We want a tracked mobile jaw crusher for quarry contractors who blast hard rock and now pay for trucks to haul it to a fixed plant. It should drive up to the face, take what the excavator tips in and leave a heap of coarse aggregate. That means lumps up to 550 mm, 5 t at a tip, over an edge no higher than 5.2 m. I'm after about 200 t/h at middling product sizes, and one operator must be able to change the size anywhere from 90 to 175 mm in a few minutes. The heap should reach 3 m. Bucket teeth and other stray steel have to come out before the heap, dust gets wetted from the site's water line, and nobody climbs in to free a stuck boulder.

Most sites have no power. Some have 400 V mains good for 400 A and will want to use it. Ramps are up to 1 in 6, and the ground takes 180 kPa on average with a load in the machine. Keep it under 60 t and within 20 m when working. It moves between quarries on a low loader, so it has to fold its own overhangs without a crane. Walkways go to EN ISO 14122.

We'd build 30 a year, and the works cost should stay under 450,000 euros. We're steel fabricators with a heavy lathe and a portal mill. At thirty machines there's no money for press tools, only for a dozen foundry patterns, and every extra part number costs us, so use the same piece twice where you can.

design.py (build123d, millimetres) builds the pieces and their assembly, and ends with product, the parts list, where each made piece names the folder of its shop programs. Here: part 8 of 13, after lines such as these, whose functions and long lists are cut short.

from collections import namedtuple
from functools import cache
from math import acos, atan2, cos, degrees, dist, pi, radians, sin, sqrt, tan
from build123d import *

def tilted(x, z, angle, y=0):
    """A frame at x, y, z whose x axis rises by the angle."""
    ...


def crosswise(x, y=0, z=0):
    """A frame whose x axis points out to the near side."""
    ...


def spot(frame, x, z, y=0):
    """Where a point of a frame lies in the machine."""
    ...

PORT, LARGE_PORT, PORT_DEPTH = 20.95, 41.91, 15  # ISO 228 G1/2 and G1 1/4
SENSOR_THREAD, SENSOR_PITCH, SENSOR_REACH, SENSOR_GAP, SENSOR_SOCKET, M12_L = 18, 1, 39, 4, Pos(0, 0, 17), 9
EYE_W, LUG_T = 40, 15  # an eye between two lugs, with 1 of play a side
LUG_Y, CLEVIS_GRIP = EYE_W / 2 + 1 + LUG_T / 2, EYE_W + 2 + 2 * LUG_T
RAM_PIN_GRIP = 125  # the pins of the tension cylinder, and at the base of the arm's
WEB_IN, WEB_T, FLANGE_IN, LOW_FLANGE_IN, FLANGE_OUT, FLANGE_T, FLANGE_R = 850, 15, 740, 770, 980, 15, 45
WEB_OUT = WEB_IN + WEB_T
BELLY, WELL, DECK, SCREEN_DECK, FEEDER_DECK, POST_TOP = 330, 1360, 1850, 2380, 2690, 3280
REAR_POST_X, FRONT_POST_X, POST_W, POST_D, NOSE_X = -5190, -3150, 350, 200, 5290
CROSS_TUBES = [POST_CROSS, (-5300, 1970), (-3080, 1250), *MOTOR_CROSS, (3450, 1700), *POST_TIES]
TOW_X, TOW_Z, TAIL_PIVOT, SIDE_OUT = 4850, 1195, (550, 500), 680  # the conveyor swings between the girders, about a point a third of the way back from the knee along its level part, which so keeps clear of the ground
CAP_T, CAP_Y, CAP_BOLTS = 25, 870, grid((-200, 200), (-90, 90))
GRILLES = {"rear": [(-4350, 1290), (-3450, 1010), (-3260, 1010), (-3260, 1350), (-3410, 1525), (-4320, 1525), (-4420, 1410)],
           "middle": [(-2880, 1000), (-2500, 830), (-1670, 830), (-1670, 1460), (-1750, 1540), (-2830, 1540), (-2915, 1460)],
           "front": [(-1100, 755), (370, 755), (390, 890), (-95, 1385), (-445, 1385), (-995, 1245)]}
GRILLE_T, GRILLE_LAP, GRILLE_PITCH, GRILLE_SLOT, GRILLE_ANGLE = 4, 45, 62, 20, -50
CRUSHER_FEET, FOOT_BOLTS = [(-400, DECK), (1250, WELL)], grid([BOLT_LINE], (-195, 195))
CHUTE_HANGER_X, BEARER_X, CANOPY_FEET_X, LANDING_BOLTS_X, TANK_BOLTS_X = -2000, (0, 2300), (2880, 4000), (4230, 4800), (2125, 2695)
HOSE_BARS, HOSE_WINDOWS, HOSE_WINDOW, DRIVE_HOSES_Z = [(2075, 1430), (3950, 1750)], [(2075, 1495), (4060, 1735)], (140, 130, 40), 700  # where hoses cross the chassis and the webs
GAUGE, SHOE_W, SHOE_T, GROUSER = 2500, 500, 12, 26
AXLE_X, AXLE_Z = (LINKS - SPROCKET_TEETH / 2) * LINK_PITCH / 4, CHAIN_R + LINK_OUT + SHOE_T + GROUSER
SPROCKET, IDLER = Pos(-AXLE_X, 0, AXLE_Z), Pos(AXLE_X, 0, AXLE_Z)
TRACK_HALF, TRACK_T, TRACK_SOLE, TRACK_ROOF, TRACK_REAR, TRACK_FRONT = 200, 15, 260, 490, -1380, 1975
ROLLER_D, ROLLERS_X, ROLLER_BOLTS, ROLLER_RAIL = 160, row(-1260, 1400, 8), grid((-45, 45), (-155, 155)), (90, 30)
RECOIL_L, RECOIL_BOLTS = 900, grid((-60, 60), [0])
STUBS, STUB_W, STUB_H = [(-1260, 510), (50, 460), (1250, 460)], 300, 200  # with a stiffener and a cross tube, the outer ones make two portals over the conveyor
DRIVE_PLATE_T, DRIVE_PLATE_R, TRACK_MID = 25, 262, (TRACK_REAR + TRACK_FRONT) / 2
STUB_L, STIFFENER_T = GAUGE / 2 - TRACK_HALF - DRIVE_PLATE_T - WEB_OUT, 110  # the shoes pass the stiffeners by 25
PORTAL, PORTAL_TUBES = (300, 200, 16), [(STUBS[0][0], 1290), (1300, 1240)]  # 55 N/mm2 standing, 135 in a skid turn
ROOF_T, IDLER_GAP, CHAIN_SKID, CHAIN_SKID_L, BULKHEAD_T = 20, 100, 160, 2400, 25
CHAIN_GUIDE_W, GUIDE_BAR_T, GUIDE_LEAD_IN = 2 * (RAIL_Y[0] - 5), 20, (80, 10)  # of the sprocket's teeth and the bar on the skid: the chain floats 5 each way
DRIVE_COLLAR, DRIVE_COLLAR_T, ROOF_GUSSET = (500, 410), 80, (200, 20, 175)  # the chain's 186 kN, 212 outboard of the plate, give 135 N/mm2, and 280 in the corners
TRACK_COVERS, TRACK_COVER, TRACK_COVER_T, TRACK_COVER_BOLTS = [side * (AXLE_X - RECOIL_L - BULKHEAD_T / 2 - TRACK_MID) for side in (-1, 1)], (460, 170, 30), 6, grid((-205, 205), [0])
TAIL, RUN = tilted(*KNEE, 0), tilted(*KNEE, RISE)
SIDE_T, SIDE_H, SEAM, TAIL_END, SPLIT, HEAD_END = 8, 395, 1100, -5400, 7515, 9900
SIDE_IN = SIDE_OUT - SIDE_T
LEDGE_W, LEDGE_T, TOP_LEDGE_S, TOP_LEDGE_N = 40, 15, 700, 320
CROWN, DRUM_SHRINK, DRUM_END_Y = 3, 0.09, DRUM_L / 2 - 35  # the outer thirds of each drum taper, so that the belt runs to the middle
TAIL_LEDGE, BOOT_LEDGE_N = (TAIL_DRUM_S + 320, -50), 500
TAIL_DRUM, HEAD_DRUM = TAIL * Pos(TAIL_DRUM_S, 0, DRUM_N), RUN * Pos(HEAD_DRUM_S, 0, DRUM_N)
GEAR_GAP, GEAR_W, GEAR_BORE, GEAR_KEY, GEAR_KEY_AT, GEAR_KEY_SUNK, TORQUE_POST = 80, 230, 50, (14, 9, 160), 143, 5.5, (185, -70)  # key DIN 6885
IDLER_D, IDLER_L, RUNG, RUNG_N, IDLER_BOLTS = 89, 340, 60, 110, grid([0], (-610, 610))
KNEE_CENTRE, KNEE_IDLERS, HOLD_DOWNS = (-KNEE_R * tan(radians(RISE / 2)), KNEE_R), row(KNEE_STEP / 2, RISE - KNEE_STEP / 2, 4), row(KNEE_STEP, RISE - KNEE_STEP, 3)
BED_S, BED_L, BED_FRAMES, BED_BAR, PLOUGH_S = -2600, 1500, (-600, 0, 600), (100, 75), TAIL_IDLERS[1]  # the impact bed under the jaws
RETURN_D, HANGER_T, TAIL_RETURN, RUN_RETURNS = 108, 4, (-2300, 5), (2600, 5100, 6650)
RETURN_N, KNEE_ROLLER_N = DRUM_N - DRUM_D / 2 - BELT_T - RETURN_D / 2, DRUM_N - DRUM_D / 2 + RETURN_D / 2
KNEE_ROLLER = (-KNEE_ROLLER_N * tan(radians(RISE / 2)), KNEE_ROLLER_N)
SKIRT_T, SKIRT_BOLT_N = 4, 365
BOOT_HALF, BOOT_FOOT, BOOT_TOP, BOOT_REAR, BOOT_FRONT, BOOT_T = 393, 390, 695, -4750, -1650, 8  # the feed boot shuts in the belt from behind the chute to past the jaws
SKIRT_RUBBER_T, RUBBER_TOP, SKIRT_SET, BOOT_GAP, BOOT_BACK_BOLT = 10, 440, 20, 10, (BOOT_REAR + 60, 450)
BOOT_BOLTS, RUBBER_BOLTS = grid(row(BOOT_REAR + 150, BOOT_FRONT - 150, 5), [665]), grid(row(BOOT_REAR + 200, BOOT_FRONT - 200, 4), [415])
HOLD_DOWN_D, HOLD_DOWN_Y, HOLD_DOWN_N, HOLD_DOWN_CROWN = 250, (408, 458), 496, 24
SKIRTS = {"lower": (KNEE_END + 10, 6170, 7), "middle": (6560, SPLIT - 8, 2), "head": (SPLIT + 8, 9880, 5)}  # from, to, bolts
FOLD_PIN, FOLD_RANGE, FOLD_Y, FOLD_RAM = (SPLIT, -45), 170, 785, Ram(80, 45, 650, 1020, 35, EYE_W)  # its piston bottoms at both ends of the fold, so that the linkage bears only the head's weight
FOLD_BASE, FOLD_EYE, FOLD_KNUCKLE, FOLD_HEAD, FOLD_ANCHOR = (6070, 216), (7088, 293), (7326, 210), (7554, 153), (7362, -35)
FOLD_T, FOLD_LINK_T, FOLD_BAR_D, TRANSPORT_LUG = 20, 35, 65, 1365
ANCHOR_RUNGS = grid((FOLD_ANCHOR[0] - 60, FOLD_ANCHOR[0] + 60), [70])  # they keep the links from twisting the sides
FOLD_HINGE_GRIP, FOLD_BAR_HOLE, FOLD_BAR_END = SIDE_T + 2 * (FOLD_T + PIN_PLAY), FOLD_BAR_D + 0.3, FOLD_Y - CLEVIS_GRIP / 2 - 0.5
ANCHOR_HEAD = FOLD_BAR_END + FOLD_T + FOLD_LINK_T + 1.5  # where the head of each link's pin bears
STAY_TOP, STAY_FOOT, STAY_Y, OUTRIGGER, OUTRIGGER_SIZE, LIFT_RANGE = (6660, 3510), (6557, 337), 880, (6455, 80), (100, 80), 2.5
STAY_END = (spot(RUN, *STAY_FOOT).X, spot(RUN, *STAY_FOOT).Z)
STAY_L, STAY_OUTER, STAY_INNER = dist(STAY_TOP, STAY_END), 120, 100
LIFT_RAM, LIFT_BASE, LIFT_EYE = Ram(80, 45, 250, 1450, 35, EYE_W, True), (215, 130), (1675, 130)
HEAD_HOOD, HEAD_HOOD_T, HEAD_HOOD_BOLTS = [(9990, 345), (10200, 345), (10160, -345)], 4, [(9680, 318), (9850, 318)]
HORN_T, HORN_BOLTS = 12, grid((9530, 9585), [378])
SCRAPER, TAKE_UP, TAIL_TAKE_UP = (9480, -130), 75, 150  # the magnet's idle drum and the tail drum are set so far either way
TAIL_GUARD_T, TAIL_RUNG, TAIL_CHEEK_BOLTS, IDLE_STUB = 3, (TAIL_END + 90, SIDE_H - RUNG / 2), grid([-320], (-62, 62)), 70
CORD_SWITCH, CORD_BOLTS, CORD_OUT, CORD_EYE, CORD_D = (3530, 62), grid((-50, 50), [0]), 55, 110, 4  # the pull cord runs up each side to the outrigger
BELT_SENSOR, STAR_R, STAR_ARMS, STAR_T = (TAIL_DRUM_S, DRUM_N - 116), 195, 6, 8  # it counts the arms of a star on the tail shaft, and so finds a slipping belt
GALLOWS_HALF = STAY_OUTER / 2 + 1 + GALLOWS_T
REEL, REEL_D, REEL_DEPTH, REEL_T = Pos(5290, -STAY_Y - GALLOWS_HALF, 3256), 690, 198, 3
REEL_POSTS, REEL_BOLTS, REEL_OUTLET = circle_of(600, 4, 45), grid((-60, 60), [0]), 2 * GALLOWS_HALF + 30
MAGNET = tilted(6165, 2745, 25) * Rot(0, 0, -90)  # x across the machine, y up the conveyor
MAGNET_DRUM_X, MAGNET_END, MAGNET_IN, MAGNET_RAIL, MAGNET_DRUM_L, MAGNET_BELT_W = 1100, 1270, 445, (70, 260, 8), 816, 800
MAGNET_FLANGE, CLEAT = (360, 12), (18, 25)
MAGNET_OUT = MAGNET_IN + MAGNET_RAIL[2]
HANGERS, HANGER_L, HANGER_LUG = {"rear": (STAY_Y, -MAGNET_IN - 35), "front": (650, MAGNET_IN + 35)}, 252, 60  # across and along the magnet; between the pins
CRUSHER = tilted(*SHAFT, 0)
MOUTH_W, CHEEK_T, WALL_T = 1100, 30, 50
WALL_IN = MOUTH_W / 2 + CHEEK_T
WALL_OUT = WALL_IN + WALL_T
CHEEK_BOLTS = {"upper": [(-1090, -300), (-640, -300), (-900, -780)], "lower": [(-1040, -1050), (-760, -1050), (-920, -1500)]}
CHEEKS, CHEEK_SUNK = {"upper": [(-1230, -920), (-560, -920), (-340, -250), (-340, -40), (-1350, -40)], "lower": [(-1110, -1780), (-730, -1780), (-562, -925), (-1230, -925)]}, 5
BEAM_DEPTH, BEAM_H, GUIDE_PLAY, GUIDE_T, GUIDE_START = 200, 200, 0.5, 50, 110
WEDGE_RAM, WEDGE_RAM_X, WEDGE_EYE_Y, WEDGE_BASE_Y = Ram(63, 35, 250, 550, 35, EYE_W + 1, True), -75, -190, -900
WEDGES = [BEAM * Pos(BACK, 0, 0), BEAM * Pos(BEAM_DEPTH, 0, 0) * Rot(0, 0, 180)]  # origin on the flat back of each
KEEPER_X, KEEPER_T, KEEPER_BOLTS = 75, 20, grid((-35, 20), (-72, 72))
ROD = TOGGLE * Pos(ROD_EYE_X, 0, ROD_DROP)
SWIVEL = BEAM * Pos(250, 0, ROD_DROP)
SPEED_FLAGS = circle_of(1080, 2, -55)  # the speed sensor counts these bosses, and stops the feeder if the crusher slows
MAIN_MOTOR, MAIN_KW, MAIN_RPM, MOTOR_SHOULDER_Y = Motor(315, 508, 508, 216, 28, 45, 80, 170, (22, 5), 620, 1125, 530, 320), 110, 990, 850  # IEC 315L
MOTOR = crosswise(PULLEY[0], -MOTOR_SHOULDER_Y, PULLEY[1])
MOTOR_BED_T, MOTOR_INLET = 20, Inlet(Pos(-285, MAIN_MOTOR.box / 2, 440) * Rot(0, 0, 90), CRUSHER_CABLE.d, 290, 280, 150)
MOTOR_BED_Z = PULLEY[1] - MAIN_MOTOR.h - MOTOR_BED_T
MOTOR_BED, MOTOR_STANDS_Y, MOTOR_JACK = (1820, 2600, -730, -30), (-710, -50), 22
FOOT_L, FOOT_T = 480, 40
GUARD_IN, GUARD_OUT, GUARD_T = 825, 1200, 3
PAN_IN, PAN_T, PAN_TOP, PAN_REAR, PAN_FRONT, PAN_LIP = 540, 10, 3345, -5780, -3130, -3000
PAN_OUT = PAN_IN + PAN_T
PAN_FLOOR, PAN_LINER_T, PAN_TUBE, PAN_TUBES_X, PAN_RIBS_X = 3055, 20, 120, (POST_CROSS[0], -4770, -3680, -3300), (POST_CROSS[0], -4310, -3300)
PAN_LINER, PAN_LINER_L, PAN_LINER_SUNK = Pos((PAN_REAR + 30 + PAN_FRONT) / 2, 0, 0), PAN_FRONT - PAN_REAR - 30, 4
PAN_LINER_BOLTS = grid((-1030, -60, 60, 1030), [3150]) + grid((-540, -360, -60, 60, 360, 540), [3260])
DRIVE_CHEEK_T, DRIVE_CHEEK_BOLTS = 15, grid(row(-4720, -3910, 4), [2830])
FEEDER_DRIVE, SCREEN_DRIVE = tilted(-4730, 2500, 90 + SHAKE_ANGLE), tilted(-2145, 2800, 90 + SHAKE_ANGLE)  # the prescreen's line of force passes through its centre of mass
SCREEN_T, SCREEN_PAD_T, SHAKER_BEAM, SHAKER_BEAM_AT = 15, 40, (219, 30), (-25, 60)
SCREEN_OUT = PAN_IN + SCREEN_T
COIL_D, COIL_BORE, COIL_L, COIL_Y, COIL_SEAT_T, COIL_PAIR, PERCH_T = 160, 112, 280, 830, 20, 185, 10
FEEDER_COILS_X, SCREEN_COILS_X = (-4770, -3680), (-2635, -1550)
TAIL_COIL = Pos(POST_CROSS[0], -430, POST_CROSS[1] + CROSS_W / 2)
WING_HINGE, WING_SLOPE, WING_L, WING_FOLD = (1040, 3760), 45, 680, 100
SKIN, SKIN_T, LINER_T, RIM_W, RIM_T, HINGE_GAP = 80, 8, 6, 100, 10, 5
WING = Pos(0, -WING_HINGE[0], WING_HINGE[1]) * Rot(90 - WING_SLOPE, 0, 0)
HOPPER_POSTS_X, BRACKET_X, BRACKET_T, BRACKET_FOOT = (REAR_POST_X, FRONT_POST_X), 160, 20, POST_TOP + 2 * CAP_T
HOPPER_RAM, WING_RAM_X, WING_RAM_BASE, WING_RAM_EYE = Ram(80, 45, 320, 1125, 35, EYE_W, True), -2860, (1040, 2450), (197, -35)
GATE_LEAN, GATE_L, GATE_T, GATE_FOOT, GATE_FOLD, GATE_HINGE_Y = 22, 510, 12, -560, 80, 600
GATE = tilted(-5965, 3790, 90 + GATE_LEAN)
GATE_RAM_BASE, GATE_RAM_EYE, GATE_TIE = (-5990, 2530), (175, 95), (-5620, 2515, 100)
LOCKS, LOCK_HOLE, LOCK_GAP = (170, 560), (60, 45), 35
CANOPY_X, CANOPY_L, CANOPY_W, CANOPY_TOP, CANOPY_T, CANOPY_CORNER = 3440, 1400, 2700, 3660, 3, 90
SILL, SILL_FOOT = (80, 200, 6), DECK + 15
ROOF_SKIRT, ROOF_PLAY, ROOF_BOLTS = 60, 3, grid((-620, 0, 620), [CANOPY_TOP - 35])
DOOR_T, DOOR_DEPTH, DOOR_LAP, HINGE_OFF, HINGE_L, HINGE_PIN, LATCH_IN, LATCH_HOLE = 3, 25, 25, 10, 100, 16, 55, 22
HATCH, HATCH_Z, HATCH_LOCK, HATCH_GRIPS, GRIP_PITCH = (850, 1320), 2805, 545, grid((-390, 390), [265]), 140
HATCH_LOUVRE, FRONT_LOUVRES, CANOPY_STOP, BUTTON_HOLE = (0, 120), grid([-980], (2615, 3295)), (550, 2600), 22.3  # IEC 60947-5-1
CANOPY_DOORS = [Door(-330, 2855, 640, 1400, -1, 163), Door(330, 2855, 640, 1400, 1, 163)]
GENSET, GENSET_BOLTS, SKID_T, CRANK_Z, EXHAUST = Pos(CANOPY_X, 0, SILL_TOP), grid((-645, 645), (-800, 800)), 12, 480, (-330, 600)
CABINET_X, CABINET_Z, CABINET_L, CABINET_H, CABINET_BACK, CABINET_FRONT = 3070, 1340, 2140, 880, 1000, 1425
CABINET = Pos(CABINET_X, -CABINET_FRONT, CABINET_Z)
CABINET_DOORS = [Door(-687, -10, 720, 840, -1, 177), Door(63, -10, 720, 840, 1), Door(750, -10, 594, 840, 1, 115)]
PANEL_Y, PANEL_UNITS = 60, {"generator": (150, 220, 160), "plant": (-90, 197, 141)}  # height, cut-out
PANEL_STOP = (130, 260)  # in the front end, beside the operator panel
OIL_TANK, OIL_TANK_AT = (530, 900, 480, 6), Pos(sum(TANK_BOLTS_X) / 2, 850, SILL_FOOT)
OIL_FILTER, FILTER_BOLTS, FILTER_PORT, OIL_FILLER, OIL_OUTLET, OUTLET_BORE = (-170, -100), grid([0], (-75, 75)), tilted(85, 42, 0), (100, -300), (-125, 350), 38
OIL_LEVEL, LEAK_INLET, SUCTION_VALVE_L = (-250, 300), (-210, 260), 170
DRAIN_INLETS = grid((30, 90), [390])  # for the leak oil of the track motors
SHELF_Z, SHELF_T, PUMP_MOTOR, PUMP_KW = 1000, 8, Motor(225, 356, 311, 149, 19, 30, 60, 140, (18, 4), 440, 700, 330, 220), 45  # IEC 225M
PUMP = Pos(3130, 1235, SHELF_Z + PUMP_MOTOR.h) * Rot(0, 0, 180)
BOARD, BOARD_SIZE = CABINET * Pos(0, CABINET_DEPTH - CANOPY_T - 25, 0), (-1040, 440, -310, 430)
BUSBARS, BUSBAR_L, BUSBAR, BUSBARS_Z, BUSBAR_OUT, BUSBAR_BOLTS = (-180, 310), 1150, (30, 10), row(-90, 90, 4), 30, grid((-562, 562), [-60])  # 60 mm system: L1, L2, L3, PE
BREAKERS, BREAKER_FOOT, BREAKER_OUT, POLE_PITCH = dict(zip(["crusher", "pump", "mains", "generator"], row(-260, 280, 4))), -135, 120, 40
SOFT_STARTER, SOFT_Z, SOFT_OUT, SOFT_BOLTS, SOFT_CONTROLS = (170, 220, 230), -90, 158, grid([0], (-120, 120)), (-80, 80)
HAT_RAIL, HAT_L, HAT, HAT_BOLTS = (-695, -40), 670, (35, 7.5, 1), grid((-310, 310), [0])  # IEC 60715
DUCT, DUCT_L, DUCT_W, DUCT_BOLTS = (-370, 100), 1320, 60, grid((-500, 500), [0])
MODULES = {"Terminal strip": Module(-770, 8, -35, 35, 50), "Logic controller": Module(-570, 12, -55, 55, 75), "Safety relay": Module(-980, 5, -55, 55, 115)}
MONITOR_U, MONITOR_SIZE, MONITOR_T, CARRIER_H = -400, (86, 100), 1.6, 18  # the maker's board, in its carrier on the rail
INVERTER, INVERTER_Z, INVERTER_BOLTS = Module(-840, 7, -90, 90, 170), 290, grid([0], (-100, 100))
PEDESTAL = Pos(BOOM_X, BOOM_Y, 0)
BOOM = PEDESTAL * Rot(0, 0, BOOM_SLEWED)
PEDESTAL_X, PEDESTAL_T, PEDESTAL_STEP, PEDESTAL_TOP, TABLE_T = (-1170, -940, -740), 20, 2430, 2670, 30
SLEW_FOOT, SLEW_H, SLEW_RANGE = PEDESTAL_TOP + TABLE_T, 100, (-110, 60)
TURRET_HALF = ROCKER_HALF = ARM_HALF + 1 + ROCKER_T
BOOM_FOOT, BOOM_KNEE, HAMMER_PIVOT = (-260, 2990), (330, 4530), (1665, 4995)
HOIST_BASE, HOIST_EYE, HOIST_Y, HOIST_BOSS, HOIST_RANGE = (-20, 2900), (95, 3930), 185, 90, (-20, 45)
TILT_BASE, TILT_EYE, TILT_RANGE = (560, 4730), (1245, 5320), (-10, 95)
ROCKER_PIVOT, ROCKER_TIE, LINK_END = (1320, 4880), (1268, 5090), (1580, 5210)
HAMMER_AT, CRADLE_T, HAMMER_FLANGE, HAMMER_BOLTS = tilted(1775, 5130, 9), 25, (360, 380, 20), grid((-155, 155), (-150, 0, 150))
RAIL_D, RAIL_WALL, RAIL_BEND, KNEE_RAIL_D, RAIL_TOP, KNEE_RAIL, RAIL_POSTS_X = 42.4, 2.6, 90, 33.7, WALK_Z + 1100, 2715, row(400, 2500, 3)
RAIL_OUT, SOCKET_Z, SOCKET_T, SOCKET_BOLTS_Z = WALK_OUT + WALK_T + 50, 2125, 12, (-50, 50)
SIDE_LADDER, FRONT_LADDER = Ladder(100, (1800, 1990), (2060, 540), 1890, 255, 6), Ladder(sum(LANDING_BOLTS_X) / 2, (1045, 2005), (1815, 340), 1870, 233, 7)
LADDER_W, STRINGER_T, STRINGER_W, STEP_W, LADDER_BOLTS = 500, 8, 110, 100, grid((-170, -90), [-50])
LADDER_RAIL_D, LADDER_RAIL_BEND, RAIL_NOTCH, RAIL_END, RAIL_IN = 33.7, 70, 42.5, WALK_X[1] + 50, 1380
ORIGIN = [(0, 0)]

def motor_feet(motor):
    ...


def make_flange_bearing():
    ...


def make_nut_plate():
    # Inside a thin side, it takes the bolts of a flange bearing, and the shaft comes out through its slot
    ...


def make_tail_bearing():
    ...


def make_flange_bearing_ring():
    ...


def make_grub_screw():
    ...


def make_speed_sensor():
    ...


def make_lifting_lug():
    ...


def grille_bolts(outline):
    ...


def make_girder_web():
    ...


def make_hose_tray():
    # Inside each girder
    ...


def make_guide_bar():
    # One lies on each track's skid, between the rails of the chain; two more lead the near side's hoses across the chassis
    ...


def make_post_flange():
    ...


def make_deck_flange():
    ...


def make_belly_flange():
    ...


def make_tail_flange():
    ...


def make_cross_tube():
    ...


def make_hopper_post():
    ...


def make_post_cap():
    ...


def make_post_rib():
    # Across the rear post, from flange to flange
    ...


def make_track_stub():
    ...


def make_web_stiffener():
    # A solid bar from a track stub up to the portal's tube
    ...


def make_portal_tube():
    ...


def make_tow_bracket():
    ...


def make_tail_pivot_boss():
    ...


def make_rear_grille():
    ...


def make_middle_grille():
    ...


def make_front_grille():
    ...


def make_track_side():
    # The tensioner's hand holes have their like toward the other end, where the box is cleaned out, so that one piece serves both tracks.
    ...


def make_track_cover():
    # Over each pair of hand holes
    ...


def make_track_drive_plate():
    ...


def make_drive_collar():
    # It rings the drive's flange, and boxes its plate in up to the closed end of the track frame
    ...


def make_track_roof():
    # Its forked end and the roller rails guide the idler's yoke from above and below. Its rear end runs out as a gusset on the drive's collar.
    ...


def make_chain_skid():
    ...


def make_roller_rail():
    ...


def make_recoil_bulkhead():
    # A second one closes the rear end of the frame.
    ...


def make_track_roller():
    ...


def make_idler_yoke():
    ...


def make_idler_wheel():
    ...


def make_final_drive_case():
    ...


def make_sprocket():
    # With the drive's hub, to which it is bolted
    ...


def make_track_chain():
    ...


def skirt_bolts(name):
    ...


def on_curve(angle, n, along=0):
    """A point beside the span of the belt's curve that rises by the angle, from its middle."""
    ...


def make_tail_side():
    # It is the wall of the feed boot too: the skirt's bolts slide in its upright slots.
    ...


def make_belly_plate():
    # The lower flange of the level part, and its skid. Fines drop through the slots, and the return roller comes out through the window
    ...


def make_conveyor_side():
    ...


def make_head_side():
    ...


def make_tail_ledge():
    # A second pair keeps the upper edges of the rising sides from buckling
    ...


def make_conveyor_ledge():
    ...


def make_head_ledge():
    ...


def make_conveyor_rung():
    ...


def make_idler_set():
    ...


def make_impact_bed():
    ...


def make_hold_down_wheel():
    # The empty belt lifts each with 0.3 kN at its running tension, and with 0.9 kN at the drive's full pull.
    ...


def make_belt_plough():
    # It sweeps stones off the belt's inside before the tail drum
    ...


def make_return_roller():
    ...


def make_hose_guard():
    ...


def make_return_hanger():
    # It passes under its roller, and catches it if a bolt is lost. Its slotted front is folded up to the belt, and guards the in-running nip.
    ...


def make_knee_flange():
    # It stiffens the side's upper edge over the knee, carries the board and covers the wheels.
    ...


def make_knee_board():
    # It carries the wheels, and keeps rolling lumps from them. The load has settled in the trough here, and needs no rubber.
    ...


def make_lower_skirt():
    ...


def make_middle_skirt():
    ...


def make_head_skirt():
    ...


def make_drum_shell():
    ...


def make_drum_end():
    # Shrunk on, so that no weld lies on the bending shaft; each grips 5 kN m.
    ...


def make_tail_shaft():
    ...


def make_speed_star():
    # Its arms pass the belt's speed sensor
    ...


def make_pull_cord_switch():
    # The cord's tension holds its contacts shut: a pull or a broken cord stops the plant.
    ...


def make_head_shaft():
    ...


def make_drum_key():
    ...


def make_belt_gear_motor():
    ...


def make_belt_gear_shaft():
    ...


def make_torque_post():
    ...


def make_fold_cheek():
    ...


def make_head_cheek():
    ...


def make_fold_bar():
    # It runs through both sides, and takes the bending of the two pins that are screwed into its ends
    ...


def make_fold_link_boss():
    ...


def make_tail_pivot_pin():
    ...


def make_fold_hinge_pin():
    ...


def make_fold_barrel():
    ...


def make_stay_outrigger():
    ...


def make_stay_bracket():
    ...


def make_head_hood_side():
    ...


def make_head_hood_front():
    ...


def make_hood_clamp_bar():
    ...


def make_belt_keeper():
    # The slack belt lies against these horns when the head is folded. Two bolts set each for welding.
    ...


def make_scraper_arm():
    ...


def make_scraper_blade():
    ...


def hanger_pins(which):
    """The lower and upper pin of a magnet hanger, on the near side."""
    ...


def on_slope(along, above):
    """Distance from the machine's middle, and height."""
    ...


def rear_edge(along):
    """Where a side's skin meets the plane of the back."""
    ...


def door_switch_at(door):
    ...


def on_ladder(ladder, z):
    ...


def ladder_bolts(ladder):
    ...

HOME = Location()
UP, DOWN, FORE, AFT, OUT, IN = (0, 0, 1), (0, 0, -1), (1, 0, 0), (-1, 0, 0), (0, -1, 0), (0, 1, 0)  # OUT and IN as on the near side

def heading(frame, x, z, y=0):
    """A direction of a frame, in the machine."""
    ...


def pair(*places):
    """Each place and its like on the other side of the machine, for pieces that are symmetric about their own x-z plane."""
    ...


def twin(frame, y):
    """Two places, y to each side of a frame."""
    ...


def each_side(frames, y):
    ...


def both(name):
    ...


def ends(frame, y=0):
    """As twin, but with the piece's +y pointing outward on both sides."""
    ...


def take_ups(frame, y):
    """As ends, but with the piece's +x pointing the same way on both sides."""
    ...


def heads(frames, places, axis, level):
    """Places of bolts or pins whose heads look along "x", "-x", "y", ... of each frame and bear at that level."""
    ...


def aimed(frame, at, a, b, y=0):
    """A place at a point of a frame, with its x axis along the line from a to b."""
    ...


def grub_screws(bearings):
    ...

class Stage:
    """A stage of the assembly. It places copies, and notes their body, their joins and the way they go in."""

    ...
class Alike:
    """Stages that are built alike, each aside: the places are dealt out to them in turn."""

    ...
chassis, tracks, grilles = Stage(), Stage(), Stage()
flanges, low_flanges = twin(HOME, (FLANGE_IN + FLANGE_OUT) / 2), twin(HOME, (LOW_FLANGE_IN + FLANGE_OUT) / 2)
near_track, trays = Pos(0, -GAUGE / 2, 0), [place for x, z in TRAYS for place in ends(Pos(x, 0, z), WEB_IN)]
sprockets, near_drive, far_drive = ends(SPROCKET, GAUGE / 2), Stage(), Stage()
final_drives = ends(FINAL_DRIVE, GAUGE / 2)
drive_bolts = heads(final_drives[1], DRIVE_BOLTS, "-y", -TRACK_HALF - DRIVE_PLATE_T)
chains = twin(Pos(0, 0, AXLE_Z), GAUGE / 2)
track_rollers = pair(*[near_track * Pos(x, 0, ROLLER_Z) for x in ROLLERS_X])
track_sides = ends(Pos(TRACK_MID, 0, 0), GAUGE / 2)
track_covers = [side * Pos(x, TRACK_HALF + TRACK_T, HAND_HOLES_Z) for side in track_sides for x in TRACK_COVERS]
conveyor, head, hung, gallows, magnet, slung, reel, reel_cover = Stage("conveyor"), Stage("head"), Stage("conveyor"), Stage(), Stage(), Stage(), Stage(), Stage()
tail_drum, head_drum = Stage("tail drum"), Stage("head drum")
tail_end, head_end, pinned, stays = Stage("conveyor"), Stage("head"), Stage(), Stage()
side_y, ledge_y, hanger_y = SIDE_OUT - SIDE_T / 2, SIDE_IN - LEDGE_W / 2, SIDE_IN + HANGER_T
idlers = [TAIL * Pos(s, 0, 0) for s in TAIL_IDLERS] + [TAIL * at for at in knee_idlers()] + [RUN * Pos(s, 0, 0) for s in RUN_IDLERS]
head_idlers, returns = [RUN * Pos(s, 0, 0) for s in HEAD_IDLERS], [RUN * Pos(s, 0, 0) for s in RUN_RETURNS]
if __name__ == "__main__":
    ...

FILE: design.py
    skirts = {name: ends(RUN * Pos((start + end) / 2, 0, 0), SIDE_IN) for name, (start, end, _) in SKIRTS.items()}
    impact_bed, tail_cheeks = TAIL * Pos(BED_S, 0, 0), take_ups(TAIL_DRUM, SIDE_OUT)
    boot, guarding, rubber_bolts = Alike(("conveyor", "conveyor")), Stage("conveyor"), pair(*heads(TAIL, RUBBER_BOLTS, "-y", -BOOT_HALF - SKIRT_RUBBER_T))
    hold_downs = [place for angle in HOLD_DOWNS for place in ends(TAIL * tilted(*on_curve(angle, HOLD_DOWN_N), 0))]
    past_board = [{"path": [[0, 20 * out, 0], [0, 0, -260], [0, -300 * out, 0], [0, 0, 900]]} for out in (-1, 1)]
    skirt_fixings = pair(*heads(RUN, skirt_bolts("lower") + skirt_bolts("middle"), "y", SKIRT_T - SIDE_IN))
    head_fixings = pair(*heads(RUN, skirt_bolts("head"), "y", SKIRT_T - SIDE_IN))
    tail_bearings, head_bearings, belt_gear = take_ups(TAIL_DRUM * Rot(0, 180, 0), SIDE_OUT), ends(HEAD_DRUM, SIDE_OUT), ends(HEAD_DRUM, SIDE_OUT + GEAR_GAP)[0]
    tail_pins = pair(*heads(HOME, [TAIL_PIVOT], "y", -SIDE_IN))
    cord_switches, belt_sensor = take_ups(RUN * tilted(*CORD_SWITCH, 0), SIDE_OUT), heads(TAIL, [BELT_SENSOR], "-y", -SIDE_OUT)[0]
    eye_out, lever_out = FOLD_Y + EYE_W / 2 + 0.5, FOLD_Y + CLEVIS_GRIP / 2
    fold_pins = {at: pair(*heads(RUN, [at], "-y", -y)) for at, y in ((FOLD_PIN, SIDE_OUT + FOLD_T), (FOLD_BASE, lever_out + 0.5), (FOLD_ANCHOR, ANCHOR_HEAD), (FOLD_HEAD, lever_out + 0.5), (FOLD_EYE, lever_out), (FOLD_KNUCKLE, lever_out))}

    stay_lines = twin(aimed(HOME, STAY_TOP, STAY_TOP, STAY_END), STAY_Y)
    stay_pins = {at: pair(*heads(stay_lines[0], [at], "-y", -grip / 2)) for at, grip in (((0, 0), 2 * GALLOWS_HALF), (LIFT_BASE, CLEVIS_GRIP), (LIFT_EYE, CLEVIS_GRIP), ((STAY_L, 0), CLEVIS_GRIP))}
    magnet_axles, magnet_bodies = [MAGNET * Pos(x, 0, 0) for x in (MAGNET_DRUM_X, -MAGNET_DRUM_X)], ["magnet idler", "magnet drum"]
    magnet_bearings, magnet_gear = take_ups(magnet_axles[0], MAGNET_OUT) + ends(magnet_axles[1], MAGNET_OUT), magnet_axles[1] * Pos(0, MAGNET_OUT + GEAR_GAP, 0)
    magnet_flanges = each_side(magnet_axles, (MAGNET_DRUM_L + MAGNET_FLANGE[1]) / 2)
    hangers = pair(*[Pos(hanger_pins(which)[0]) for which in HANGERS])

    def under_boards(*passed):
        """An idler set is lifted off its rung, and carried under the knee boards into the boot."""
        return {"path": [list(heading(passed[0], 0, 26)), *[list(b.position - a.position) for a, b in zip(passed, passed[1:])], [-300, 0, 0], [0, 0, 900]]}

    water_valve = REEL * Pos(0, REEL_OUTLET + 1 - PORT_DEPTH, 0) * Rot(0, 135, 0)

    crusher, pitman, jaw, beam, setting = Stage(), Stage("pitman"), Stage(), Stage("toggle beam"), Stage()
    rear_wedge, front_wedge, near_guard, far_guard, wheels, inlet, belting = Stage("rear wedge"), Stage("front wedge"), Stage(), Stage(), Stage(), Stage(), Stage()
    keepers = [WEDGES[0] * Pos(KEEPER_X, -WALL_OUT - KEEPER_T / 2, 0), *twin(WEDGES[1] * Pos(KEEPER_X, 0, 0), WALL_OUT + GUIDE_PLAY + KEEPER_T / 2)]
    keepers[2] *= Rot(180, 0, 0)
    anchored = ["frame", "toggle beam"]
    wedge_bases = [keeper * Pos(WEDGE_RAM_X - KEEPER_X, WEDGE_BASE_Y + WALL_OUT + KEEPER_T / 2, 0) * Rot(0, 0, 90) * Rot(90, 0, 0) for keeper in keepers[:2]]
    wedge_barrels = [base * Rot(turn, 0, 0) for base, turn in zip(wedge_bases, (0, 180))]
    wedge_eyes = [wedge * Pos(WEDGE_RAM_X, WEDGE_EYE_Y, 0) for wedge in WEDGES]
    wedge_pins = heads(wedge_bases, ORIGIN, "y", CLEVIS_GRIP / 2)
    tension_barrel, tension_pins = SWIVEL * Rot(0, 0, 180), heads([ROD, SWIVEL], ORIGIN, "-y", -RAM_PIN_GRIP / 2)
    cheeks, cheek_fixings = twin(CRUSHER, WALL_IN - CHEEK_T / 2), pair(*heads(CRUSHER, CHEEK_BOLTS["upper"] + CHEEK_BOLTS["lower"], "y", -MOUTH_W / 2 - CHEEK_SUNK))
    guard_mid = (GUARD_IN + GUARD_OUT) / 2
    hooded, guard_face, closing = Stage(), Stage(), Stage()
    foot_bolts = pair(*heads([crosswise(x, 0, z) for x, z in CRUSHER_FEET], FOOT_BOLTS, "z", FOOT_T))
    motor_bolts = heads(MOTOR, motor_feet(MAIN_MOTOR), "-z", -MAIN_MOTOR.h - MOTOR_BED_T)
    motor_jacks = [Pos(MOTOR_BED[0], bolt.position.Y, MOTOR_BED_Z + MOTOR_BED_T) for bolt in motor_bolts[::2]]

    feeding, chute, screen, feeder = Stage(), Stage(), Stage("prescreen"), Stage("feeder")
    feeder_coils = pair(TAIL_COIL, *[Pos(x, -COIL_Y, FEEDER_DECK) for x in FEEDER_COILS_X])
    screen_seats = pair(*[Pos(x, -COIL_Y, SCREEN_DECK) for x in SCREEN_COILS_X])
    screen_coils = [seat * Pos(side * COIL_PAIR / 2, 0, 0) for seat in screen_seats for side in (-1, 1)]
    coil_top = Pos(0, 0, COIL_L + 2 * COIL_SEAT_T) * Rot(180, 0, 0)
    feeder_shakers, screen_shakers = twin(FEEDER_DRIVE, 250), pair(SCREEN_DRIVE * Pos(0, -SCREEN_OUT - SCREEN_PAD_T, 0) * Rot(90, 0, 0))
    feeder_cases, screen_cases = [[place * Rot(0, 0, turn) for place, turn in zip(places, turns)] for places, turns in ((feeder_shakers, (180, 0)), (screen_shakers, (0, 180)))]  # glands out, and down
    cheek_bolts = pair(*heads(HOME, DRIVE_CHEEK_BOLTS, "-y", -PAN_OUT - DRIVE_CHEEK_T))
    pan_liners = ends(PAN_LINER, PAN_LINER_T / 2 - PAN_IN)
    liner_bolts = heads(pan_liners, PAN_LINER_BOLTS, "y", PAN_LINER_T / 2 - PAN_LINER_SUNK)

    hopper, gate, hinged = Stage(), Stage("hopper back"), Stage()
    wings = Alike(both("wing"))

    def across_wing(x):
        """A frame at a wing's hinge whose x axis points up the slope."""
        return crosswise(x) * tilted(*WING_HINGE, WING_SLOPE)

    skin_y, liner_y, rim_y = SKIN + SKIN_T / 2, SKIN + SKIN_T + LINER_T / 2, SKIN + SKIN_T + LINER_T - RIM_W / 2
    hopper_feet = pair(*[Pos(x, -CAP_Y, POST_TOP + CAP_T) for x in HOPPER_POSTS_X])
    lock_line = heading(WING, rear_edge(1)[0] - rear_edge(0)[0], 1).normalized()
    locks = [Plane(spot(WING, *rear_edge(along)), lock_line.cross(heading(WING, 0, 0, 1)), heading(WING, 0, 0, 1)).location for along in LOCKS]
    lock_pins, lock_bodies = pair(*heads(locks[1], [LOCK_HOLE], "y", LUG_T / 2)), both("wing lock")
    wing_eye, gate_eye = on_slope(*WING_RAM_EYE), (spot(GATE, *GATE_RAM_EYE).X, spot(GATE, *GATE_RAM_EYE).Z)
    hopper_barrels, hopper_rods = [[*pair(aimed(crosswise(WING_RAM_X), at, WING_RAM_BASE, wing_eye)), aimed(HOME, back, GATE_RAM_BASE, gate_eye) * Rot(180, 0, 0)] for at, back in ((WING_RAM_BASE, GATE_RAM_BASE), (wing_eye, gate_eye))]
    walls = [*both("wing"), "hopper back"]
    wing_pins = pair(*heads([across_wing(x) for x in HOPPER_POSTS_X], ORIGIN, "y", BRACKET_X + BRACKET_T / 2))
    gate_pins = pair(*heads(GATE, ORIGIN, "-y", -GATE_HINGE_Y - CLEVIS_GRIP / 2))
    hopper_pins = [pin for near, _, back in (hopper_barrels, hopper_rods) for pin in pair(*heads(near, ORIGIN, "y", CLEVIS_GRIP / 2)) + heads(back, ORIGIN, "y", CLEVIS_GRIP / 2)]

    power, canopy, cabinet, hatch, oil_tank, sealing, hanging = Stage(), Stage(), Stage(), Stage("hatch"), Stage(), Stage(), Stage()
    cabinet_back, cabinet_front = Stage(), Stage()
    canopy_ends = [Pos(CANOPY_X, 0, 0) * Rot(0, 0, turn) * Pos(0, -CANOPY_W / 2, 0) for turn in (0, 180)]
    canopy_walls = [Pos(CANOPY_X, 0, 0) * Rot(0, 0, turn) * Pos(0, -CANOPY_L / 2, 0) for turn in (90, -90)]
    fuel_tank, hatch_at = Pos(CANOPY_X, 0, SILL_FOOT), canopy_ends[0] * Pos(0, -DOOR_DEPTH, HATCH_Z)
    hatch_louvre, hatch_lock, front_louvres = hatch_at * tilted(*HATCH_LOUVRE, 0), hatch_at * tilted(0, HATCH_LOCK, -90), [canopy_walls[0] * tilted(*at, 0) for at in FRONT_LOUVRES]
    hatch_grips = [hatch_at * tilted(*at, 0) for at in HATCH_GRIPS]
    door_list = [(canopy_walls[0], door) for door in CANOPY_DOORS] + [(CABINET, door) for door in CABINET_DOORS]
    door_names = ["near engine door", "far engine door", "left cabinet door", "middle cabinet door", "window door"]
    latch_names = [f"{name} latch" for name in door_names]
    doors, cams = Alike(door_names), Alike(latch_names)
    leaves = [wall * tilted(door.u, door.z, 90 - 90 * door.hand, -DOOR_DEPTH) for wall, door in door_list]
    latches = [leaf * Pos(LATCH_IN - door.width / 2, 0, 0) for leaf, (_, door) in zip(leaves, door_list)]
    door_hinges = [(wall * Pos(door.u + door.hand * (door.width / 2 + HINGE_OFF), -HINGE_OFF, door.z + side * (door.height / 2 - 120)), door.hand) for wall, door in door_list for side in (-1, 1)]
    genset_bolts, roof_bolts = heads(GENSET, GENSET_BOLTS, "z", SKID_T), heads(canopy_ends, ROOF_BOLTS, "-y", -CANOPY_T)
    door_switches = [heads(wall, [door_switch_at(door)], "y", CANOPY_T)[0] for wall, door in door_list[:-1]]
    pump_bolts = heads(PUMP, motor_feet(PUMP_MOTOR), "-z", -PUMP_MOTOR.h - SHELF_T)
    operator_panel, panel_stop = CABINET * Pos(CABINET_DOORS[2].u, 0, CABINET_DOORS[2].z), CABINET * Pos(CABINET_L / 2, *PANEL_STOP) * Rot(0, 0, 90)
    controllers = {name: operator_panel * Pos(0, PANEL_Y, z) for name, (z, _, _) in PANEL_UNITS.items()}
    oil_filter, suction_valve = OIL_TANK_AT * Pos(*OIL_FILTER, OIL_TANK[2]), OIL_TANK_AT * Pos(*OIL_OUTLET, 0) * Rot(0, 180, 0)
    drain_pipes = [OIL_TANK_AT * Pos(*at) for at in (*DRAIN_INLETS, LEAK_INLET)]
    level_sensor, speed_sensor = heads(OIL_TANK_AT, [OIL_LEVEL], "-x", -OIL_TANK[0] / 2)[0], heads(CRUSHER, SPEED_FLAGS[:1], "-y", GUARD_IN)[0]
    stop_button = canopy_ends[0] * tilted(*CANOPY_STOP, 0)
    busbars, hat_rail, duct, inverter_at = [BOARD * tilted(*at, 0) for at in (BUSBARS, HAT_RAIL, DUCT, (INVERTER.u, INVERTER_Z))]
    lowered, shifted = [{"path": [[0, -70, 0], aside, [0, -500, 0]]} for aside in ([0, 0, -55], [30, 0, 0])]  # past the edges of the doorway
    soft_starters = [BOARD * Pos(BREAKERS[name], 0, SOFT_Z) for name in ("crusher", "pump")]
    carrier = BOARD * Pos(MONITOR_U, -HAT[1], HAT_RAIL[1])
    monitor = carrier * Pos(0, -CARRIER_H, 0) * Rot(90, 0, 0)

    def on_bars(*across):
        return [BOARD * Pos(u, -BUSBAR_OUT, BUSBARS[1]) for u in across]

    def on_rail(name):
        return BOARD * Pos(MODULES[name].u, -HAT[1], HAT_RAIL[1])

    breaker, turret, boom, arm, rocker = Stage(), Stage("turret"), Stage("boom"), Stage("arm"), Stage("rocker")
    link, cradle, linked = Stage("tilt link"), Stage("hammer"), Stage()
    slew, hammer_at = PEDESTAL * Pos(0, 0, SLEW_FOOT), BOOM * HAMMER_AT
    pedestal_mid, hoist_half = (PEDESTAL_X[0] + PEDESTAL_X[1]) / 2, HOIST_Y + EYE_W / 2 + 0.5

    def boom_pins(half, *places):
        return heads(BOOM, places, "-y", -half)

    def on_boom(*places, y=0):
        return [place for at in places for place in ends(BOOM * tilted(*at, 0), y)]

    linkage_pins, linkage_bodies = boom_pins(ROCKER_HALF, ROCKER_PIVOT, TILT_EYE, LINK_END, HAMMER_PIVOT), ["rocker", "hammer"]
    access, railing, side_ladder, front_ladders, bolted = Stage(), Stage(), Stage(), Alike(), Stage()
    bearers, sockets = [crosswise(x) for x in BEARER_X], [crosswise(x, -RAIL_OUT, SOCKET_Z) for x in RAIL_POSTS_X]

    def stringers_of(ladder):
        return twin(crosswise(ladder.x), (LADDER_W + STRINGER_T) / 2)

    def steps_of(ladder):
        return [crosswise(ladder.x) * tilted(*on_ladder(ladder, ladder.first - k * ladder.pitch), 0) for k in range(ladder.steps)]

    def bolts_of(ladder):
        return [bolt for stringer, axis, side in zip(stringers_of(ladder), ("-y", "y"), (-1, 1)) for bolt in heads(stringer, ladder_bolts(ladder), axis, side * STRINGER_T / 2)]

    ladder_rails = pair(stringers_of(FRONT_LADDER)[1] * Pos(0, (STRINGER_T + LADDER_RAIL_D) / 2, 0))

    assembly = Compound(children=[
        # Chassis
        *chassis.put(make_girder_web, Pos(0, WEB_T / 2 - WEB_OUT, 0)),  # Girder web
        *chassis.put(make_cross_tube, [Pos(x, 0, z) for x, z in CROSS_TUBES], IN, weld="Girder web"),  # Cross tube
        *chassis.put(make_portal_tube, [Pos(x, 0, z) for x, z in PORTAL_TUBES], IN, weld="Girder web"),  # Portal tube
        *chassis.put(make_guide_bar, [crosswise(x, 0, z) for x, z in HOSE_BARS], IN, weld="Girder web"),  # Guide bar
        *chassis.put(make_girder_web, Pos(0, WEB_OUT - WEB_T / 2, 0), OUT, weld="Cross tube, Portal tube, Guide bar"),  # Girder web
        *chassis.put(make_hose_tray, trays, IN, travel=400, weld="Girder web"),  # Hose tray
        *chassis.put(make_post_flange, flanges, OUT, weld="Girder web, Cross tube"),  # Post flange
        *chassis.put(make_deck_flange, flanges, OUT, weld="Girder web, Cross tube"),  # Deck flange
        *chassis.put(make_belly_flange, low_flanges, OUT, weld="Girder web"),  # Belly flange
        *chassis.put(make_tail_flange, flanges, OUT, weld="Girder web, Belly flange"),  # Tail flange
        *chassis.put(make_post_rib, twin(HOME, (WEB_OUT + FLANGE_OUT) / 2), OUT, weld="Girder web, Post flange, Tail flange"),  # Post rib
        *chassis.put(make_hopper_post, twin(Pos(FRONT_POST_X, 0, (SCREEN_DECK + POST_TOP) / 2), FLANGE_OUT - POST_D / 2), weld="Girder web, Deck flange, Post flange, Cross tube"),  # Hopper post
        *chassis.put(make_post_cap, pair(*[Pos(x, -CAP_Y, POST_TOP) for x in (REAR_POST_X, FRONT_POST_X)]), weld="Hopper post, Girder web, Post flange, Tail flange"),  # Post cap
        *chassis.put(make_tow_bracket, twin(HOME, WEB_OUT), DOWN, weld="Belly flange"),  # Tow bracket
        *chassis.put(make_tail_pivot_boss, twin(tilted(*TAIL_PIVOT, 0), (WEB_IN + SIDE_OUT + 1) / 2), IN, travel=300, weld="Girder web"),  # Tail pivot boss
        *chassis.put(make_lifting_lug, pair(Pos(-5170, -WEB_OUT, 1690) * Rot(90, 0, 0)), OUT, travel=200, weld="Girder web"),  # Lifting lug
        # Track frames
        *chassis.put(make_track_stub, pair(*[Pos(x, -WEB_OUT - STUB_L / 2, z) for x, z in STUBS]), OUT, weld="Girder web"),  # Track stub
        *chassis.put(make_web_stiffener, each_side([Pos(x, 0, z) for x, z in STUBS[::2]], WEB_OUT + STIFFENER_T / 2), OUT, travel=300, weld="Girder web, Deck flange, Track stub"),  # Web stiffener
        *chassis.put(make_track_drive_plate, twin(HOME, WEB_OUT + STUB_L + DRIVE_PLATE_T / 2), OUT, weld="Track stub"),  # Track drive plate
        *chassis.put(make_track_roof, take_ups(Pos(0, 0, TRACK_ROOF + ROOF_T / 2), GAUGE / 2), OUT, weld="Track drive plate"),  # Track roof
        *chassis.put(make_chain_skid, twin(Pos(0, 0, TRACK_ROOF + ROOF_T + CHAIN_SKID / 2), GAUGE / 2), weld="Track roof"),  # Chain skid
        *chassis.put(make_guide_bar, twin(Pos(0, 0, TRACK_ROOF + ROOF_T + CHAIN_SKID + GUIDE_BAR_T), GAUGE / 2), weld="Chain skid"),  # Guide bar
        *chassis.put(make_recoil_bulkhead, each_side([IDLER * Pos(-RECOIL_L, 0, 0), Pos(TRACK_REAR + BULKHEAD_T, 0, AXLE_Z)], GAUGE / 2), OUT, weld="Track roof, Track drive plate"),  # Recoil bulkhead
        *chassis.put(make_track_side, track_sides, OUT, weld="Track roof, Recoil bulkhead"),  # Track side
        *chassis.put(make_roller_rail, pair(*twin(near_track * Pos(0, 0, TRACK_SOLE), TRACK_HALF - ROLLER_RAIL[0] / 2)), DOWN, weld="Track drive plate, Track side, Recoil bulkhead"),  # Roller rail
        *chassis.put(make_drive_collar, twin(HOME, GAUGE / 2 - TRACK_HALF + DRIVE_COLLAR_T / 2), AFT, weld="Track drive plate, Track roof, Recoil bulkhead, Roller rail"),  # Drive collar
        *chassis.put(make_lifting_lug, pair(*[near_track * Pos(x, -160, 570) * Rot(45, 0, 0) * Pos(0, 0, TRACK_T) for x in (375, 980)]), "z", weld="Track side"),  # Lifting lug
        # Running gear
        *tracks.put(make_idler_yoke, twin(IDLER, GAUGE / 2), FORE, travel=1300),  # Idler yoke
        *tracks.put(make_idler_wheel, twin(IDLER, GAUGE / 2), None, body=["near idler", "far idler"]),  # Idler wheel
        *tracks.bolts(20, 50, heads(twin(IDLER, GAUGE / 2), RECOIL_BOLTS, "-x", -RECOIL_L - BULKHEAD_T), 75, then=OUT),  # Bolt M20x50
        *tracks.put(make_track_cover, track_covers, OUT),  # Track cover
        *tracks.bolts(10, 20, heads(track_covers, TRACK_COVER_BOLTS, "y", TRACK_COVER_T)),  # Bolt M10x20
        *near_drive.put(make_final_drive_case, final_drives[0]),  # Final drive case
        *near_drive.put(make_sprocket, sprockets[0], None, body="near track"),  # Sprocket
        *far_drive.put(make_final_drive_case, final_drives[1]),  # Final drive case
        *far_drive.put(make_sprocket, sprockets[1], None, body="far track"),  # Sprocket
        *tracks.bolts(20, 50, pair(*drive_bolts[:6]), then=UP),  # Bolt M20x50
        *tracks.bolts(20, 50, pair(*drive_bolts[6:8]), then=(-3, 0, 1)),  # Bolt M20x50
        *tracks.bolts(20, 50, pair(*drive_bolts[8:]), then=DOWN),  # Bolt M20x50
        *tracks.put(make_track_roller, track_rollers, DOWN),  # Track roller
        *tracks.put(make_track_chain, chains, {"in_place": "wound"}),  # Track chain
        *grilles.put(make_rear_grille, twin(HOME, WEB_OUT + GRILLE_T / 2), OUT, travel=150),  # Rear grille
        *grilles.put(make_middle_grille, twin(HOME, WEB_OUT + GRILLE_T / 2), OUT, travel=150),  # Middle grille
        *grilles.put(make_front_grille, twin(HOME, WEB_OUT + GRILLE_T / 2), OUT, travel=150),  # Front grille
        *grilles.bolts(10, 20, pair(*heads(HOME, [at for grille in GRILLES.values() for at in grille_bolts(grille)], "-y", -WEB_OUT - GRILLE_T)), 150),  # Bolt M10x20
        # Conveyor frame
        *conveyor.put(make_tail_side, TAIL * Pos(0, -side_y, 0)),  # Tail side
        *conveyor.put(make_conveyor_side, RUN * Pos(0, -side_y, 0), OUT, weld="Tail side"),  # Conveyor side
        *conveyor.put(make_conveyor_rung, [idler * Pos(0, 0, RUNG_N) for idler in idlers] + [impact_bed * Pos(x, 0, RUNG_N) for x in BED_FRAMES], IN, weld="Tail side, Conveyor side"),  # Conveyor rung
        *conveyor.put(make_tail_side, TAIL * Pos(0, side_y, 0), OUT, weld="Conveyor rung"),  # Tail side
        *conveyor.put(make_conveyor_side, RUN * Pos(0, side_y, 0), OUT, weld="Conveyor rung, Tail side"),  # Conveyor side
        *conveyor.put(make_tail_ledge, twin(TAIL * Pos(0, 0, BOOT_LEDGE_N), SIDE_OUT + LEDGE_W / 2), OUT, weld="Tail side"),  # Tail ledge
        *conveyor.put(make_conveyor_ledge, twin(RUN, ledge_y), "x", weld="Conveyor side, Tail side"),  # Conveyor ledge
        *conveyor.put(make_tail_ledge, twin(RUN * Pos(TOP_LEDGE_S - TAIL_LEDGE[0], 0, TOP_LEDGE_N), ledge_y), "z", travel=600, weld="Conveyor side, Tail side"),  # Tail ledge
        *conveyor.put(make_return_hanger, returns, "-z", weld="Conveyor side"),  # Return hanger
        *conveyor.put(make_hose_guard, RUN * Pos(0, side_y, 0), "-z", weld="Conveyor side"),  # Hose guard
        *conveyor.put(make_fold_cheek, twin(RUN, SIDE_OUT + FOLD_T / 2), OUT, weld="Conveyor side"),  # Fold cheek
        *conveyor.put(make_fold_bar, RUN * tilted(*FOLD_BASE, 0), OUT, weld="Conveyor side"),  # Fold bar
        *conveyor.put(make_conveyor_rung, [RUN * tilted(*at, 0) for at in ANCHOR_RUNGS], "z", travel=500, weld="Conveyor side"),  # Conveyor rung
        *conveyor.put(make_fold_link_boss, ends(RUN * tilted(*FOLD_ANCHOR, 0), SIDE_OUT + FOLD_T), OUT, weld="Fold cheek"),  # Fold link boss
        *conveyor.put(make_stay_outrigger, RUN * tilted(*OUTRIGGER, 0), OUT, weld="Conveyor side"),  # Stay outrigger
        *conveyor.put(make_stay_bracket, twin(RUN, STAY_Y - LUG_Y), OUT, travel=100, weld="Stay outrigger"),  # Stay bracket
        *conveyor.put(make_stay_bracket, twin(RUN, STAY_Y + LUG_Y), OUT, weld="Stay outrigger"),  # Stay bracket
        *conveyor.put(make_knee_flange, twin(TAIL, (SIDE_IN + BOOT_HALF) / 2), weld="Tail side"),  # Knee flange
        *conveyor.put(make_knee_board, twin(TAIL, BOOT_HALF - SIDE_T / 2), weld="Knee flange"),  # Knee board
        *conveyor.put(make_belt_plough, TAIL * Pos(PLOUGH_S, 0, 0), DOWN, travel=400, weld="Conveyor rung"),  # Belt plough
        *conveyor.put(make_belly_plate, TAIL, DOWN, weld="Tail side"),  # Belly plate
        *conveyor.put(make_idler_set, idlers[4], under_boards(*idlers[4:1:-1])),  # Idler set
        *conveyor.put(make_idler_set, idlers[3], under_boards(*idlers[3:1:-1])),  # Idler set
        *conveyor.put(make_idler_set, idlers[2], under_boards(idlers[2])),  # Idler set
        *conveyor.put(make_idler_set, idlers[:2] + idlers[5:], "z"),  # Idler set
        *conveyor.put(make_hold_down_wheel, hold_downs[::2], past_board[0]),  # Hold down wheel
        *conveyor.put(make_hold_down_wheel, hold_downs[1::2], past_board[1]),  # Hold down wheel
        *conveyor.put(make_impact_bed, impact_bed, "z", travel=600),  # Impact bed
        *conveyor.put(make_return_roller, [at * Pos(0, 0, RETURN_N) for at in returns], "-x", travel=130, then="-z"),  # Return roller
        *conveyor.put(make_return_roller, TAIL * tilted(*KNEE_ROLLER, 0), {"path": [[-200, 0, TAIL_RETURN[1] - KNEE_ROLLER[1]], [TAIL_RETURN[0] - KNEE_ROLLER[0] + 200, 0, 0], [0, 0, -300]]}),  # Return roller
        *conveyor.put(make_return_roller, TAIL * tilted(*TAIL_RETURN, 0), DOWN, travel=300),  # Return roller
        *conveyor.bolts(12, 25, pair(*heads(returns, [(0, RETURN_N)], "-y", -hanger_y), *heads(TAIL, [KNEE_ROLLER, TAIL_RETURN], "-y", -SIDE_OUT))),  # Bolt M12x25
        *conveyor.put(make_lower_skirt, skirts["lower"], "z", travel=300),  # Lower skirt
        *conveyor.put(make_middle_skirt, skirts["middle"], "z"),  # Middle skirt
        *conveyor.bolts(10, 20, skirt_fixings, 400),  # Bolt M10x20
        *conveyor.put(make_pull_cord_switch, cord_switches, OUT),  # Pull cord switch
        *conveyor.bolts(10, 20, heads(cord_switches, CORD_BOLTS, "-y", -SIDE_T), 400),  # Bolt M10x20
        *tail_drum.put(make_tail_shaft, TAIL_DRUM),  # Tail shaft
        *tail_drum.put(make_drum_end, twin(TAIL_DRUM, DRUM_END_Y), OUT, travel=300, press="Tail shaft"),  # Drum end
        *tail_drum.put(make_drum_shell, TAIL_DRUM, OUT, travel=1500, weld="Drum end"),  # Drum shell
        *tail_drum.put(make_speed_star, TAIL_DRUM * Pos(0, SENSOR_REACH + SENSOR_GAP - SIDE_OUT, 0), OUT, travel=200, weld="Tail shaft"),  # Speed star
        *tail_end.put(make_conveyor_rung, TAIL * tilted(*TAIL_RUNG, 0), weld="Tail side"),  # Conveyor rung
        *tail_end.put(make_tail_bearing, tail_bearings, OUT, travel=100, weld="Tail side"),  # Tail bearing
        *tail_end.put(make_flange_bearing_ring, tail_bearings, None, body="tail drum"),  # Flange bearing ring
        *tail_end.put(make_grub_screw, grub_screws(tail_bearings), "z", body="tail drum"),  # Grub screw
        *tail_end.put(make_speed_sensor, belt_sensor, "z"),  # Speed sensor
        *pinned.put(make_tail_pivot_pin, tail_pins, "z", travel=530, then=UP),  # Tail pivot pin
        *pinned.nuts(36, tail_pins, WEB_OUT - SIDE_IN, travel=125, then=UP),  # Nut M36
        # Conveyor head
        *head.put(make_head_side, RUN * Pos(0, -side_y, 0)),  # Head side
        *head.put(make_conveyor_rung, [idler * Pos(0, 0, RUNG_N) for idler in head_idlers], IN, weld="Head side"),  # Conveyor rung
        *head.put(make_head_side, RUN * Pos(0, side_y, 0), OUT, weld="Conveyor rung"),  # Head side
        *head.put(make_head_ledge, twin(RUN, ledge_y), "x", travel=2200, weld="Head side"),  # Head ledge
        *head.put(make_head_cheek, twin(RUN, SIDE_IN - FOLD_T / 2), "-x", weld="Head side"),  # Head cheek
        *head.put(make_fold_bar, RUN * tilted(*FOLD_HEAD, 0), OUT, weld="Head side, Head cheek"),  # Fold bar
        *head.put(make_belt_keeper, twin(RUN, SIDE_OUT + HORN_T / 2), OUT, weld="Head side"),  # Belt keeper
        *head.bolts(10, 20, pair(*heads(RUN, HORN_BOLTS, "-y", -SIDE_OUT - HORN_T))),  # Bolt M10x20
        *head.put(make_nut_plate, take_ups(HEAD_DRUM * Rot(0, 180, 0), SIDE_IN), "-x", travel=400, weld="Head side"),  # Nut plate
        *head.put(make_scraper_arm, twin(RUN, side_y), "-z", weld="Head side"),  # Scraper arm
        *head.put(make_conveyor_rung, RUN * tilted(*SCRAPER, 0), "-z", weld="Scraper arm"),  # Conveyor rung
        *head.put(make_scraper_blade, RUN * tilted(*SCRAPER, 0), "z", travel=600),  # Scraper blade
        *head.put(make_idler_set, head_idlers, "z"),  # Idler set
        *head.put(make_head_skirt, skirts["head"], "z", travel=300),  # Head skirt
        *head.bolts(10, 20, head_fixings, 400),  # Bolt M10x20
        *head_drum.put(make_head_shaft, ends(HEAD_DRUM)[0]),  # Head shaft
        *head_drum.put(make_drum_end, twin(HEAD_DRUM, DRUM_END_Y), OUT, travel=500, press="Head shaft"),  # Drum end
        *head_drum.put(make_drum_shell, HEAD_DRUM, IN, travel=1500, weld="Drum end"),  # Drum shell
        *head_end.put(make_flange_bearing, head_bearings, OUT, travel=330),  # Flange bearing
        *head_end.put(make_flange_bearing_ring, head_bearings, None, body="head drum"),  # Flange bearing ring
        *head_end.put(make_grub_screw, grub_screws(head_bearings), "z", body="head drum"),  # Grub screw
        *head_end.put(make_drum_key, belt_gear * Pos(0, GEAR_KEY_AT, GEAR_BORE / 2), "z", body="head drum"),  # Drum key
        *head_end.put(make_head_hood_side, twin(RUN, SIDE_OUT + HEAD_HOOD_T / 2), "x"),  # Head hood side
        *head_end.put(make_head_hood_front, RUN, heading(RUN, 1, 1), weld="Head hood side"),  # Head hood front
        *head_end.put(make_hood_clamp_bar, twin(RUN, SIDE_OUT + HEAD_HOOD_T + 4), OUT),  # Hood clamp bar
        *head_end.bolts(12, 25, pair(*heads(RUN, HEAD_HOOD_BOLTS, "-y", -SIDE_OUT - HEAD_HOOD_T - 8))),  # Bolt M12x25
        *head_end.put(make_torque_post, belt_gear * tilted(*TORQUE_POST, 0, -GEAR_GAP), "y"),  # Torque post
        *head_end.put(make_belt_gear_motor, belt_gear, "y"),  # Belt gear motor
        *head_end.put(make_belt_gear_shaft, belt_gear, None, body="head drum"),  # Belt gear shaft
        *head_end.bolts(20, 130, heads(belt_gear, [TORQUE_POST], "-y", -GEAR_GAP - SIDE_T), 350, then=heading(RUN, -0.2, 1)),  # Bolt M20x130
        *head_end.bolts(16, 30, heads(belt_gear, ORIGIN, "y", GEAR_W + 8), body="head drum"),  # Bolt M16x30
        # Folding linkage
        *hung.put(make_fold_hinge_pin, fold_pins[FOLD_PIN], "z"),  # Fold hinge pin
        *hung.nuts(30, fold_pins[FOLD_PIN], FOLD_HINGE_GRIP),  # Nut M30
        *hung.put(make_fold_barrel, twin(aimed(RUN, FOLD_BASE, FOLD_BASE, FOLD_EYE), FOLD_Y), "x", body=both("fold barrel"), travel=700),  # Fold barrel
